**Background**

Histology laboratories carry each slice of tissue in its own single-use embedding cassette: a perforated plastic box with a hinged lid and a numbered end. The shut box goes through formalin, ethanol, xylene and molten paraffin. The lid is then thrown away, and the base becomes the back of the wax block, by which a microtome holds it. We want to make 10 million a year.

**Goals**

- Hold a specimen of 24 x 20 mm, 3.5 mm thick, without squeezing it.
- At least 30% of both floor and lid open to liquid; fragments thicker than 1.2 mm stay inside.
- The lid opens 95 degrees or more and stays where it is left.
- A gloved thumb shuts it with at most 15 N and opens it with at most 20 N.
- The lid comes off whole, by hand.
- Factory cost of at most 3 US cents per cassette.

**Constraints**

- Microtome clamp: takes bases 40 to 41 mm long and presses on their ends with up to 60 N.
- Embedding mould and clamp: base width 28.5 ± 0.5 mm. Wax must key to the base.
- Processor basket: the shut cassette fits a cell of 48 x 32 mm, 7.5 mm high.
- Label printers: a flat writing face at 45 ± 1 degrees on one end, at least 25 x 6 mm.
- Temperature from -20 °C on the cold plate to 65 °C in wax.
- Mass at most 3.5 g, since resin is a large share of the cost.
- The maker is a moulder of small plastic parts. Its many-cavity tools have no room for parts that move sideways, and it doesn't fill panels or bars thinner than 0.8 mm.

---

## What the baths, the thumb and the clamp ask

Three moments size this box. In the baths, liquid must pass freely at up to 65 °C, with xylene among the liquids. At the bench, a thumb shuts and opens a thin lid. In the microtome, up to 60 N presses on the two ends of the base.

Xylene and hot wax settle the material first.

| Resin | In its favour | Verdict |
|---|---|---|
| Polystyrene | cheap, stiff | dissolves in xylene |
| Polypropylene | cheap, light | swells in xylene and softens in hot wax, so a snap goes slack |
| Acetal | resists all the liquids, springy, low in friction | chosen |

Acetal costs more per kilogram, so I serve the cost aim by using little of it, in few pieces.

## How the lid turns

| Hinge | Sized at the limits | Verdict |
|---|---|---|
| Thin web, box and lid in one | An 0.8 mm web, 3 mm long, bent 95° (1.66 rad): 0.4 x 1.66 / 3 = 22% strain | cracks or tears |
| Metal pin | Third piece; its cross holes need side-moving steel | cost, tooling |
| Domes on the lid, sockets in the base | Two mouldings that snap together | chosen |

The pivot sits at the label end, 30.2 mm from the rear face and 4.6 mm up. Each socket is a ball of R0.8, sunk 0.3 mm into a 1 mm side wall. A sloping groove leads down to it from the rim and stops at a 0.25 mm lip.

The lid's domes reach 0.12 mm further out than the sockets are deep, and 0.37 mm further than the lips. Something must give by that much on each side. The domes hang on ears behind and below the lid's shallow front rib, so the ears lean in and the lid's front edge bows. That edge is the spring.

I estimate about 4.7 N on each seated dome, still to be tested. With a friction coefficient of 0.2 at half the dome's radius, the holding torque is 2 x 4.7 x 0.2 x 0.4 = 0.75 N·mm. The lid weighs about 0.01 N at 15 mm, or 0.15 N·mm, so it should stay where it is left.

The lid's nose is round, R2.2 about the axis. A square nose would have its top corner at √(2.2² + 2.05²) = 3.0 mm, and the front wall is only 2.5 mm away. The round one swings freely and leaves a seam of about 0.35 mm.

At about 109° the back of the lid meets the top edge of the front wall. That edge is both the stop and the fulcrum for taking the lid off. If the domes need 18 N to leave their sockets (an estimate), the tab needs 18 x 2.5 / 30 = 1.5 N.

## Slots, not round holes

Round holes of 1.2 mm with 0.8 mm between them, closely packed, open 33% of their field. The field is about 78% of the lid without its tab, which leaves 25%: too little. Slots do better. Mine are 5.2 x 1.0 mm, in four columns of sixteen in each piece. Bars of 0.8 mm separate them in the lid and 0.85 mm in the floor. Two slots beside the catch are shortened in each panel, and four in the lid lose 0.2 mm to the ears.

The slots taper by 2° a side, to 5.14 x 0.94 mm, so the steel draws out. At that narrow end the lid, without its tab, is 34% open and the chamber floor 37%. Wax that sets through the floor slots keys the block to the base.

## A catch without side-moving steel

A press-fit rim would rely on a few hundredths of interference, which relaxes in hot wax. I use a hook under the lid's tab that snaps beneath a bar in the rear wall.

A plain hole under that bar would need a side-moving core. Instead, a recess comes up from below to 4.2 mm and a pocket comes down from above. They pass each other, which leaves a bar 0.9 mm thick with a window under it. The pocket has its own walls, so the chamber stays closed, and it drains through the floor.

The hook is 3.2 mm wide and 1 mm thick. Its barb reaches 0.5 mm in from the rear face, 1.74 mm below the panel. If only the hook bent, the strain would be 1.5 x 1 x 0.5 / 1.74² = 25%. So the tab and the panel round the hook must bend with it.

A window in front of the hook lets steel form the barb's upper face from above. That face slopes 10°, less than the friction angle, so a straight pull doesn't cam it out. Lifting the 17.4 mm wide tab tilts it off the bar.

## The label end and the clamp faces

The 45° face runs down from a narrow deck. Left solid, the wedge under it would be over 3 mm thick. It would add about 0.41 cm³ x 1.41 = 0.58 g, which takes the cassette past 3.5 g. I hollow it from below to a 0.9 mm skin with two gussets. The gussets make three bays, and four small vents in the deck let air out of all of them as wax rises.

Two lugs at the rear corners stand 0.7 mm proud. They and the label tip are 40.9 mm apart and take the clamp's jaws, clear of the catch.

## What moulding asks of each piece

| Piece | Material | Process | What the shape gives it |
|---|---|---|---|
| Base | acetal | injection moulding | 1° draft on outer and chamber walls; recess and pocket steel that pass; socket lips that strip off the core once the rim is free to spread |
| Lid | acetal | injection moulding | straight draw; barb formed through the window; rounded hook root, as acetal is notch sensitive |

At 16 cavities and 15 s a shot, each tool makes 3,840 an hour, so 10 million take about 2,600 hours. Each piece is gated where its spine and cross bar meet, in a dimple backed by a low pip that keeps the wall's thickness. No gate stub stands proud of a face that meets other ware. Nothing is bought but resin and colour.

## Putting it together

1. Lay the base in a nest, located by its slope.
2. Hold the lid upright with its domes over the two grooves.
3. Press straight down until both domes snap in.
4. Try swing and catch on samples, then pack.

## Check against the brief

| Target | Verdict |
|---|---|
| Specimen 24 x 20 x 3.5 mm | Met: 4.15 mm clear between the two pips, about 26.8 x 24 mm clear of the catch pocket and the lid's ribs |
| 30% open | Met: lid 34%, floor 37% |
| Holds 1.2 mm fragments | Met: slots are 1.0 mm at their widest, and the seams are narrower |
| Opens 95° | Met: about 109° |
| Stays where left | To be tested |
| Shut at 15 N, open at 20 N | To be tested; estimates are 6 N and 11 N |
| Lid off whole, by hand | To be tested; about 1.5 N at the tab |
| Base 40 to 41 mm long, 28.5 ± 0.5 mm wide | Width met: 28.5 mm. Length still open: 40.9 mm is only 0.1 mm under the limit, within the usual moulding spread, so the lugs must lose about 0.3 mm |
| 60 N clamp | To be tested on wax-filled bases |
| Wax keys to base | Met: it sets through the floor slots |
| Cell 48 x 32 x 7.5 mm | Met: 43.1 x 28.5 x 6.65 mm with the tab |
| Writing face 45°, 25 x 6 mm | Met: 45°, about 27 x 7 mm |
| -20 to 65 °C, solvents | To be tested; acetal is chosen for it |
| 3.5 g | Met: 3 g |
| No side-moving steel; panels and bars from 0.8 mm | Met but for the sockets: both tools open in one line, with the socket lips stripped off the core; the main panels are at least 0.85 mm, the catch pocket's walls and the thinnest bars 0.8 mm, but the side walls thin to about 0.7 mm in spots at the sockets. The moulder must agree to fill these, or the walls there must grow to 0.8 mm |
| 10 million a year | To be tested; about 2,600 hours on each tool if 15 s a shot holds |
| 3 cents | Not costed; served by two mouldings, one resin, thin walls and straight-opening tools. Before release, price 30 tonnes of resin a year (3 g x 10 million), the machine hours, tools and assembly |

Four weak spots stay open:

- The 0.12 mm preload is no more than the usual moulding spread, so the two tools must be matched at first samples. A loose lid swings freely but stays behind its lips; that would miss the brief, and the steel for the domes must then be cut deeper.
- The preload also relaxes in hot wax, when the lid is shut and doesn't need it. Whether it still stays put when opened afterwards has to be tried.
- The opening stop is soft, because it is also the way to take the lid off. If lids come off in normal opening, the socket lips must be higher.
- The corner of the hook's window is strained most on release, by an estimated 3.3%, and may yield locally. If samples crack there, the window must be widened.

design.py (build123d, millimetres) builds the pieces and their assembly, and ends with product, the parts list, where each made piece names the folder of its shop programs. Its other words: bodies: what moves as one, the first standing still; joints: a tree, each at 0 in the pose drawn; holds_by: the pair that keeps a setting, or hand, or load; flexible: thin and springy; stops: copies that meet at the end of a range; order: each copy with the way it comes from, and how far; show: about six seconds of the product at work; comes_out: pulls right out; yearly: how many are made in a year; spec: the ratings, loads, sizes and flows of such a product; turn: leaves its place by turning.

FILE: design.py
"""Tissue embedding cassette: a slotted base and a lid that pivots on two domes and snaps shut on a hook."""
from math import acos, atan2, degrees, hypot, radians, sqrt, tan

from build123d import *


DRAFT, SHUT_OFF = 1, 3  # degrees: on walls, and where steel shuts on steel
EDGE_R = 0.25

# Slots, 1 x 5 nominal, in floor and lid
SLOT_L, SLOT_TAPER = 5.2, 2
SLOT_W = 1  # leaves bars of 0.8, the thinnest acetal wall that the shop fills
LID_PITCH, FLOOR_PITCH, ROWS = 1.8, 1.85, 8  # rows on each side of the cross bar
SPINE, BAR, CROSS_BAR = 1.6, 1, 1.5
FIELD_X = SPINE / 2 + 2 * SLOT_L + BAR
FIELD_Y = CROSS_BAR / 2 + (ROWS - 1) * LID_PITCH + SLOT_W
PIP_D, PIP_H = 1.6, 0.4  # behind the gate, whose stub lies in a dimple of the same size

# Base: origin under the middle of the rear (catch) wall, label end toward +y
LENGTH, WIDTH, HEIGHT, CORNER_R = 41, 28.5, 5.8, 0.8  # the length includes the lugs
LUG_W, LUG_OUT, LUG_Z, LUG_R = 4, 0.7, 4.7, 0.6
BODY_L, WALL = LENGTH - LUG_OUT, 1
LABEL_WALL, FLOOR = 0.9, 0.85
CHAMBER_X, CHAMBER_END, CHAMBER_R = WIDTH / 2 - WALL, 32.7, 0.5
FLOOR_MID, REAR_H = 16.9, 5.3
LABEL_ANGLE, TIP_H = 45, 0.4
DECK_END = BODY_L - (HEIGHT - TIP_H) / tan(radians(LABEL_ANGLE))
HOLLOW_W, GUSSET_X, GUSSET_T = 26.4, 7.7, 0.85  # under the label slope
VENT_W, VENT_L, VENT_PITCH, VENT_Y = 1.1, 0.9, 2, 34.1
POCKET_W, POCKET_L, POCKET_WALL = 5.7, 3.7, 0.8
POST_D, POST_X, POST_Y = 1.4, 2.3, 3.2  # at the pocket's corners
RECESS_W, RECESS_DEPTH = 4.3, 1.2
CATCH_Z, CATCH_T = 4.2, 0.9
SILL_Z, SILL_T = 2.5, 0.8

# Pivot: the domes lie behind and below the lid's shallow front rib, so the ears lean in and the lid's front edge bows as a leaf spring
PIVOT_Y, PIVOT_DROP = 30.2, 1.2
PIVOT_Z = HEIGHT - PIVOT_DROP
DOME_R, SOCKET_DEPTH = 0.8, 0.3
DOME_PRESS = 0.12  # the spring's preload on each side; its friction holds the lid where it is left
SOCKET_X = CHAMBER_X + SOCKET_DEPTH - DOME_R
DOME_X = SOCKET_X + DOME_PRESS
LIP, LEAD_R, LEAD_ANGLE = 0.25, 1, 25  # a groove leads each dome from the rim to the socket's lip, which strips off the core
LIP_X, LIP_Z = SOCKET_X + DOME_R - LIP, PIVOT_Z + sqrt(DOME_R**2 - (DOME_R - LIP)**2)
OPEN = 96  # degrees from shut

# Lid: origin on the pivot axis, lying shut, tab toward -y
LID_T, PLAY = 0.85, 0.2
UNDER, TOP = PIVOT_DROP, PIVOT_DROP + LID_T
LID_MID, FRAME_X = -13.8, CHAMBER_X - PLAY
NOSE_PLAY = 0.3  # to the front wall, with room for the bow of the front edge
NOSE_R = CHAMBER_END - PIVOT_Y - NOSE_PLAY  # round about the axis, so the nose fills the seam and still swings
FLANGE_FRONT, FLANGE_REAR, FLANGE_R = -2.9, -29.8, 1.3
TAB_W, TAB_END, TAB_R, TAB_ROOT_R = 17.4, -33.1, 2.9, 0.35
RIB_T, SIDE_RIB_H, REAR_RIB_H = FRAME_X - FIELD_X, 1.5, 1.9
RIB_Y = LID_MID - FIELD_Y - RIB_T
RIB_GAP, RIB_RAMP, RIB_R, RIB_CORNER_R = POCKET_W + 2 * PLAY, 1.4, 0.8, 0.35
FRONT_RIB_Y, FRONT_RIB_H, FRONT_RIB_LEAN = 0.9, 0.7, 25
HAUNCH_R = 2  # blends the front rib into the ears
EAR_T, EAR_H, EAR_TIP, EAR_R = 1.05, 3.3, 1.4, 0.8
EAR_REAR, EAR_ROOT = -2.4, -2
PAD_D, PAD_H, PAD_X, PAD_Y = 1.3, 0.5, 10.3, 1.3
MARK_D, MARK_DEPTH, MARK_X, MARK_Y, BAR_MARK_D = 2.2, 0.05, 6.3, -30.9, 1.2

# Hook: it rides over the catch bar as the tab bends, and tilts off it when the tab is lifted
HOOK_W, HOOK_T, HOOK_H, HOOK_TIP, HOOK_GAP = 3.2, 1, 2.9, 0.4, 0.25
HOOK_ROOT_R, THROAT_R = 0.6, 0.15  # acetal is notch sensitive
HOOK_Y = -PIVOT_Y - HOOK_GAP  # inner face at the root
BARB, BARB_LAND, BARB_PLAY = 0.5, 0.15, 0.05  # reach under the bar, flat on its edge, and lift
BARB_BACK = 10  # slope of the holding face, under the friction angle, so that a straight pull doesn't cam it out
BARB_Y = BARB - PIVOT_Y
BARB_Z = CATCH_Z - PIVOT_Z - BARB_PLAY - BARB * tan(radians(BARB_BACK))
WINDOW_W = HOOK_W + 2  # a little wide, to keep its round ends clear of the hook's root fillets
WINDOW_L, WINDOW_R = 1.4, 0.65
HOOK_PAD_W = 3.2  # the spine widens in front of the window

FROM_Y = (Align.CENTER, Align.MIN)


def extrude_down(top, amount, taper, mode=Mode.ADD):
    """Extrudes the last sketch downward from height top, narrowing by taper."""
    prism = extrude(amount=amount, taper=taper, mode=Mode.PRIVATE)
    add(prism.mirror(Plane.XY.offset(top / 2)), mode=mode)


def slot_field(middle, pitch, keep_w):
    """Four columns of slots round a spine and a cross bar; the last row leaves keep_w free for the catch."""
    half = CROSS_BAR / 2 + (ROWS - 1) * pitch + SLOT_W
    with BuildSketch() as field:
        with Locations((0, middle)), GridLocations(FIELD_X + SPINE / 2, half + CROSS_BAR / 2, 2, 2):
            with GridLocations(SLOT_L + BAR, pitch, 2, ROWS):
                Rectangle(SLOT_L, SLOT_W)
        with Locations((0, middle - half + SLOT_W / 2)):
            Rectangle(keep_w, pitch, mode=Mode.SUBTRACT)
    return field.sketch


def pip():
    """A low dome that stands on z = 0."""
    with BuildPart() as dome:
        r = (PIP_D**2 / 4 + PIP_H**2) / (2 * PIP_H)
        with Locations((0, 0, PIP_H - r)):
            Sphere(r)
        split(bisect_by=Plane.XY)
    return dome.part


def catch_recess():
    """The recess under the catch bar, open below."""
    with BuildPart() as recess:
        with BuildSketch():
            Rectangle(RECESS_W, 2 * RECESS_DEPTH)
        extrude(amount=CATCH_Z, taper=SHUT_OFF)
    return recess.part


def nose_room():
    """What lies in front of the lid's round nose, above the pivot axis."""
    with BuildPart() as room:
        with BuildSketch(Plane.YZ):
            Rectangle(2 * NOSE_R, 2 * NOSE_R, align=(Align.MIN, Align.MIN))
            Circle(NOSE_R, mode=Mode.SUBTRACT)
        extrude(amount=WIDTH / 2, both=True)
    return room.part


def hook_window():
    """The window in front of the hook, which runs on down the hook's inner face to the barb."""
    lean = LID_T * tan(radians(SHUT_OFF))
    with BuildPart() as window:
        with BuildSketch():
            with Locations((0, HOOK_Y - lean)):
                RectangleRounded(WINDOW_W, WINDOW_L + lean, WINDOW_R, align=FROM_Y)
        extrude_down(TOP, amount=HOOK_H, taper=SHUT_OFF)
        split(bisect_by=Plane((0, BARB_Y, BARB_Z), z_dir=(0, tan(radians(BARB_BACK)), 1)))
        fillet(window.faces().sort_by(Axis.Z)[0].edges(), THROAT_R)
    return window.part


def make_base():
    label = Plane((0, DECK_END, HEIGHT), z_dir=(0, tan(radians(LABEL_ANGLE)), 1))
    with BuildPart() as base:
        # Body, label slope and corner lugs
        with BuildSketch():
            RectangleRounded(WIDTH, BODY_L, CORNER_R, align=FROM_Y)
        extrude_down(HEIGHT, amount=HEIGHT, taper=DRAFT)
        split(bisect_by=label, keep=Keep.BOTTOM)
        fillet(base.edges().group_by(Axis.Z)[0], EDGE_R)
        with BuildPart() as lugs:
            with BuildSketch():
                with Locations((0, -LUG_OUT)), GridLocations(WIDTH - LUG_W, 0, 2, 1):
                    RectangleRounded(LUG_W, LUG_OUT + 2 * WALL, LUG_R, align=FROM_Y)
            extrude_down(HEIGHT, amount=HEIGHT - LUG_Z, taper=DRAFT)
            fillet(lugs.edges().group_by(Axis.Z)[0], EDGE_R)

        # Chamber round the catch pocket, and the low rear wall
        with BuildSketch() as chamber:
            with Locations((0, WALL)):
                Rectangle(2 * CHAMBER_X, CHAMBER_END - WALL, align=FROM_Y)
            Rectangle(POCKET_W, POCKET_L, align=FROM_Y, mode=Mode.SUBTRACT)
            fillet(chamber.vertices(), CHAMBER_R)
        extrude_down(HEIGHT, amount=HEIGHT - FLOOR, taper=DRAFT, mode=Mode.SUBTRACT)
        fillet(base.edges().filter_by_position(Axis.Z, FLOOR - 0.01, FLOOR + 0.01), EDGE_R)
        with BuildSketch():
            Rectangle(2 * CHAMBER_X, 4 * WALL)
            Rectangle(POCKET_W, 4 * WALL, mode=Mode.SUBTRACT)
        extrude_down(HEIGHT, amount=HEIGHT - REAR_H, taper=DRAFT, mode=Mode.SUBTRACT)
        rim = base.faces().filter_by(Plane.XY).group_by(Axis.Z)[-1] + base.faces().filter_by(label)
        fillet(rim.edges(), EDGE_R)
        with BuildPart() as posts:
            with BuildSketch():
                with Locations((0, POST_Y)), GridLocations(2 * POST_X, 0, 2, 1):
                    Circle(POST_D / 2 + HEIGHT * tan(radians(DRAFT)))
            extrude(amount=HEIGHT, taper=DRAFT)
            fillet(posts.edges().group_by(Axis.Z)[-1], EDGE_R)

        # Catch: the pocket from above and the recess from below leave the bar, the window and a sill
        # Behind the sill the pocket drains through the floor
        for start, bottom in ((CATCH_T, SILL_Z), (RECESS_DEPTH + SILL_T, 0)):
            with BuildSketch():
                with Locations((0, start)):
                    Rectangle(POCKET_W - 2 * POCKET_WALL, POCKET_L - POCKET_WALL - start, align=FROM_Y)
            extrude_down(HEIGHT, amount=HEIGHT - bottom, taper=DRAFT / 2, mode=Mode.SUBTRACT)
        add(catch_recess(), mode=Mode.SUBTRACT)
        mouth = base.edges(Select.LAST).filter_by_position(Axis.Y, 0, EDGE_R).filter_by(lambda edge: abs(edge.center().X) > RECESS_W / 4)
        fillet(mouth, EDGE_R)

        # Hollow under the label, with two gussets
        with BuildPart(mode=Mode.SUBTRACT):
            with BuildSketch():
                with Locations((0, CHAMBER_END + LABEL_WALL)):
                    Rectangle(HOLLOW_W, BODY_L - CHAMBER_END, align=FROM_Y)
                with Locations((0, CHAMBER_END)), GridLocations(2 * GUSSET_X, 0, 2, 1):
                    Rectangle(GUSSET_T, LENGTH, align=FROM_Y, mode=Mode.SUBTRACT)
            extrude(amount=HEIGHT - LABEL_WALL, taper=DRAFT / 2)
            split(bisect_by=label.offset(-LABEL_WALL), keep=Keep.BOTTOM)

        # Vents in the deck
        with BuildSketch():
            with Locations((0, VENT_Y)), GridLocations(2 * GUSSET_X, 0, 2, 1), GridLocations(VENT_PITCH, 0, 2, 1):
                Rectangle(VENT_W, VENT_L)
        extrude_down(HEIGHT, amount=LABEL_WALL, taper=SHUT_OFF, mode=Mode.SUBTRACT)

        # Floor slots, gate pip and dimple
        with BuildSketch():
            add(slot_field(FLOOR_MID, FLOOR_PITCH, POCKET_W + WALL))
        extrude_down(FLOOR, amount=FLOOR, taper=SLOT_TAPER, mode=Mode.SUBTRACT)
        with Locations((0, FLOOR_MID, FLOOR)):
            add(pip())
        with Locations((0, FLOOR_MID, 0)):
            add(pip(), mode=Mode.SUBTRACT)

        # Pivot sockets and their lead-in grooves
        with BuildPart(mode=Mode.SUBTRACT):
            with Locations((SOCKET_X, PIVOT_Y, PIVOT_Z)):
                Sphere(DOME_R, rotation=(0, 90, 0))
            with Locations(Location((LIP_X, PIVOT_Y, LIP_Z), (0, LEAD_ANGLE, 0))):
                Cylinder(LEAD_R, 2 * PIVOT_DROP, rotation=(0, 0, 180), align=(Align.MIN, Align.CENTER, Align.CENTER))
            mirror(about=Plane.YZ)
    return base.part


def make_lid():
    with BuildPart() as lid:
        # Panel with flanges and lift tab
        with BuildSketch(Plane.XY.offset(UNDER)) as plan:
            with Locations((0, FLANGE_REAR)):
                Rectangle(WIDTH, FLANGE_FRONT - FLANGE_REAR, align=FROM_Y)
            fillet(plan.vertices().group_by(Axis.Y)[0], FLANGE_R)
            with Locations((0, FLANGE_FRONT)):
                Rectangle(2 * FRAME_X, NOSE_R - FLANGE_FRONT, align=FROM_Y)
            with Locations((0, TAB_END)):
                RectangleRounded(TAB_W, 3 * TAB_R, TAB_R, align=FROM_Y)
            fillet([v for v in plan.vertices() if abs(v.Y - FLANGE_REAR) < 0.01 and abs(v.X) < FIELD_X], TAB_ROOT_R)
        extrude(amount=LID_T)
        draft(lid.faces().filter_by(Plane.XY, reverse=True), Plane.XY.offset(UNDER), DRAFT)
        fillet([edge for edge in lid.edges().group_by(Axis.Z)[-1] if edge.center().Y < FLANGE_FRONT], EDGE_R)

        # Side ribs, which deepen into the ears, the front rib between them, and the domes
        with BuildPart():
            with BuildSketch() as ribs:
                with Locations((0, RIB_Y)), GridLocations(2 * FRAME_X - RIB_T, 0, 2, 1):
                    Rectangle(RIB_T, NOSE_R - RIB_Y, align=FROM_Y)
                fillet(ribs.vertices().group_by(Axis.Y)[0].filter_by(lambda v: abs(v.X) > FRAME_X - RIB_T / 2), RIB_CORNER_R)
            extrude_down(UNDER, amount=EAR_H + 1, taper=DRAFT)
            with BuildSketch() as ears:
                with Locations((0, EAR_REAR)), GridLocations(2 * FRAME_X - EAR_T, 0, 2, 1):
                    Rectangle(EAR_T, 2 * NOSE_R - EAR_REAR, align=FROM_Y)
            extrude_down(UNDER, amount=EAR_H + 1, taper=DRAFT)
            with BuildPart():
                with BuildSketch(Plane.XZ):
                    with Locations((0, UNDER)):
                        Rectangle(2 * FIELD_X, EAR_H, align=(Align.CENTER, Align.MAX))
                    with Locations((0, UNDER - FRONT_RIB_H)):
                        RectangleRounded(2 * FIELD_X, 3 * HAUNCH_R, HAUNCH_R, align=(Align.CENTER, Align.MAX), mode=Mode.SUBTRACT)
                extrude(amount=NOSE_R, dir=(0, 1, 0))
                split(bisect_by=Plane((0, FRONT_RIB_Y, UNDER), z_dir=(0, 1, tan(radians(FRONT_RIB_LEAN)))))
            with BuildSketch(Plane.YZ) as side:
                Polygon((RIB_Y, UNDER), (RIB_Y, UNDER - SIDE_RIB_H), (EAR_ROOT, UNDER - SIDE_RIB_H), (-EAR_TIP / 2, UNDER - EAR_H),
                        (EAR_TIP / 2, UNDER - EAR_H), (NOSE_R, 0), (NOSE_R, UNDER), align=None)
                fillet([v for v in side.vertices() if EAR_ROOT - 0.1 < v.X < NOSE_R - 0.1], EAR_R)
            extrude(amount=FRAME_X, both=True, mode=Mode.INTERSECT)
        with BuildPart():
            with Locations((DOME_X, 0, 0)):
                Sphere(DOME_R, rotation=(0, 90, 0))
            split(bisect_by=Plane.YZ.offset(FRAME_X - RIB_T / 2))
            mirror(about=Plane.YZ)

        # Rear rib, which ramps down at its ends and on each side of the catch pocket
        with BuildPart():
            with BuildSketch():
                with Locations((0, RIB_Y)):
                    Rectangle(2 * FRAME_X, RIB_T, align=FROM_Y)
            extrude_down(UNDER, amount=REAR_RIB_H, taper=DRAFT)
            with BuildSketch(Plane.XZ) as rear:
                Polygon((RIB_GAP / 2, UNDER), (RIB_GAP / 2 + RIB_RAMP, UNDER - REAR_RIB_H), (FIELD_X, UNDER - REAR_RIB_H),
                        (FIELD_X + RIB_T / 2, UNDER), align=None)
                fillet(rear.vertices().group_by(Axis.Y)[0], RIB_R)
                mirror(about=Plane.YZ)
            extrude(amount=LENGTH, both=True, mode=Mode.INTERSECT)

        # Slots, ejector pads and the round nose
        with BuildSketch(Plane.XY.offset(UNDER)):
            add(slot_field(LID_MID, LID_PITCH, HOOK_PAD_W))
            add(ears.sketch, mode=Mode.SUBTRACT)
        extrude(amount=LID_T, taper=SLOT_TAPER, mode=Mode.SUBTRACT)
        with BuildSketch():
            with Locations((0, PAD_Y)), GridLocations(2 * PAD_X, 0, 2, 1):
                Circle(PAD_D / 2)
        extrude_down(UNDER, amount=PAD_H, taper=DRAFT)
        add(nose_room(), mode=Mode.SUBTRACT)

        # Gate pip and dimple, and ejector marks on the tab and the cross bar
        with Locations((0, LID_MID, UNDER)):
            add(pip(), rotation=(180, 0, 0))
        with Locations((0, LID_MID, TOP)):
            add(pip(), rotation=(180, 0, 0), mode=Mode.SUBTRACT)
        with BuildSketch(Plane.XY.offset(UNDER)):
            with Locations((0, MARK_Y)), GridLocations(2 * MARK_X, 0, 2, 1):
                Circle(MARK_D / 2)
            with Locations((0, LID_MID)), GridLocations(SPINE + 2 * SLOT_L + BAR, 0, 2, 1):
                Circle(BAR_MARK_D / 2)
        extrude(amount=MARK_DEPTH, mode=Mode.SUBTRACT)

        # Hook; the window, through which it is moulded, cuts its throat and leaves the barb
        with BuildPart() as hook:
            with BuildSketch(Plane.YZ):
                with BuildLine():
                    back, tip = (HOOK_Y - HOOK_T, UNDER), (HOOK_Y - HOOK_T / 4, UNDER - HOOK_H)
                    Polyline(back, (BARB_Y, UNDER), (BARB_Y, BARB_Z - BARB_LAND), (tip[0] + HOOK_TIP, tip[1]), tip)
                    TangentArc(back, tip, tangent=(tan(radians(DRAFT)), -1))
                make_face()
            extrude(amount=HOOK_W / 2, both=True)
            draft(hook.faces().filter_by(Plane.YZ), Plane.XY.offset(UNDER), -DRAFT)
        root = lid.edges(Select.LAST).filter_by_position(Axis.Z, UNDER - 0.01, UNDER + 0.01).sort_by(Axis.Y)
        fillet(root[:3], HOOK_ROOT_R)
        add(hook_window(), mode=Mode.SUBTRACT)
    return lid.part


if __name__ == "__main__":
    assembly = Compound(children=[
        Location((0, 0, 0)) * make_base(),  # Base-1
        Location((0, PIVOT_Y, PIVOT_Z), (-OPEN, 0, 0)) * make_lid(),  # Lid-1
    ])

# Swung back, the lid meets the top edge of the front wall; 1.4 N more on the tab levers its domes out, which is the other way to take it off
EDGE_Y, EDGE_Z = CHAMBER_END + EDGE_R - PIVOT_Y, PIVOT_DROP - EDGE_R
BACK = round(OPEN - 90 - degrees(acos((TOP + EDGE_R) / hypot(EDGE_Y, EDGE_Z)) - atan2(EDGE_Z, EDGE_Y)), 1)
LIFT = 5  # up the lead-in grooves, until the nose is clear of the walls
PAIR = ["Lid-1", "Base-1"]  # domes in their sockets, and the hook under its bar
YELLOW = "#f6f31e plastic"


def on_lid(y, z):
    """A point on the lid's centre line, as the lid stands open."""
    return [round(v, 2) for v in (Location((0, PIVOT_Y, PIVOT_Z), (-OPEN, 0, 0)) * Pos(0, y, z)).position]


def lid_act(act, joint, at, curve):
    return {"act": act, "joint": joint, "from": curve[0][0], "to": curve[-1][0], "grip": "Lid-1", "at": at, "hold": "Base-1",
            "by": [PAIR], "curve": curve, "source": "worked"}


def base_act(act, mate, by, curve, source):
    return {"act": act, "mate": mate, "from": curve[0][0], "to": curve[-1][0], "grip": "Base-1", "at": [WIDTH / 2, FLOOR_MID, HEIGHT / 2],
            "by": by, "curve": curve, "source": source}


product = {
    "name": "Tissue embedding cassette with hinged lid",
    "yearly": 10_000_000,
    "pieces": {
        "Base": {"folder": "base", "material": "acetal (POM)", "finish": YELLOW},
        # The thin lid is the spring of both snaps: its front edge bows for the domes and its tab bends for the hook; it is drawn unsprung
        "Lid": {"folder": "lid", "material": "acetal (POM)", "finish": YELLOW, "flexible": True},
    },
    "bodies": {"base": ["Base-1"], "lid": ["Lid-1"]},
    # The lid turns on its domes; the slide is their way down the lead-in grooves, by which it is fitted and refitted
    "joints": [{"name": "lid", "type": "turn-slide", "on": "base", "moves": "lid", "at": [0, PIVOT_Y, PIVOT_Z], "axis": [0, 0, 1],
                "about": [1, 0, 0], "range": {"turn": [BACK, OPEN], "slide": [0, LIFT]}, "comes_out": True, "holds_by": PAIR}],
    "stops": [{"joint": "lid.turn", "at": OPEN, "between": PAIR}, {"joint": "lid.turn", "at": BACK, "between": PAIR}],
    "order": [{"put": ["Base-1"]}, {"put": ["Lid-1"], "from": [0, 0, 1], "travel": LIFT}],
    "show": [{"move": {"lid.turn": OPEN}, "seconds": 2}, {"move": {"lid.turn": OPEN}, "seconds": 1},
             {"move": {"lid.turn": BACK}, "seconds": 2}, {"move": {"lid.turn": 0}, "seconds": 1}],
    "spec": {
        "size": [WIDTH, LENGTH, None], "grams": 3,
        "mates": [],  # embedding moulds and microtome clamps take the trade's usual size, which no standard names
        "wetted": PAIR, "meets": ["water", "formalin", "ethanol", "xylene", "paraffin"], "range_c": [-20, 65],
        "acts": [
            base_act("lift", "bench", [], [[0, 0.03], [30, 0.03]], "worked"),
            lid_act("snap lid shut", "lid.turn", on_lid(HOOK_Y - HOOK_T, TOP),
                    [[0, 0.03], [OPEN - 4.8, 0.03], [OPEN - 3.7, 6], [OPEN - 3.2, 1.2], [OPEN - 0.3, 1.2], [OPEN - 0.1, 0], [OPEN, 5]]),
            lid_act("unlatch and open lid", "lid.turn", on_lid(TAB_END + 1, UNDER),
                    [[OPEN, 0], [OPEN - 0.1, 0.03], [OPEN - 1.2, 11], [OPEN - 1.4, 1.2], [OPEN - 3.2, 1.2], [OPEN - 3.7, -1.5], [OPEN - 4.8, 0.03], [0, 0.03]]),
            lid_act("swing lid back to its stop", "lid.turn", on_lid(TAB_END + 1, UNDER), [[0, 0.03], [BACK + 0.1, 0.03], [BACK, 0.1]]),
            lid_act("pull lid off", "lid.slide", on_lid(TAB_END + 1.5, UNDER),
                    [[0, 0], [0.1, 18], [0.6, 6], [0.9, -5], [1.6, 0.01], [LIFT, 0.01]]),
            lid_act("refit lid", "lid.slide", on_lid(TAB_END + 1.5, UNDER),
                    [[LIFT, 0], [1.6, 0], [0.9, 17], [0.6, 6], [0.1, -8], [0, 0]]),
            base_act("seat base on mould", "embedding mould", [], [[0, 0], [9.8, 0], [10, 1]], "estimated"),
            base_act("free block from mould", "embedding mould", ["adhesion of the set wax"], [[0, 0], [0.5, 10], [1, 0.1], [10, 0.1]], "estimated"),
        ],
    },
}
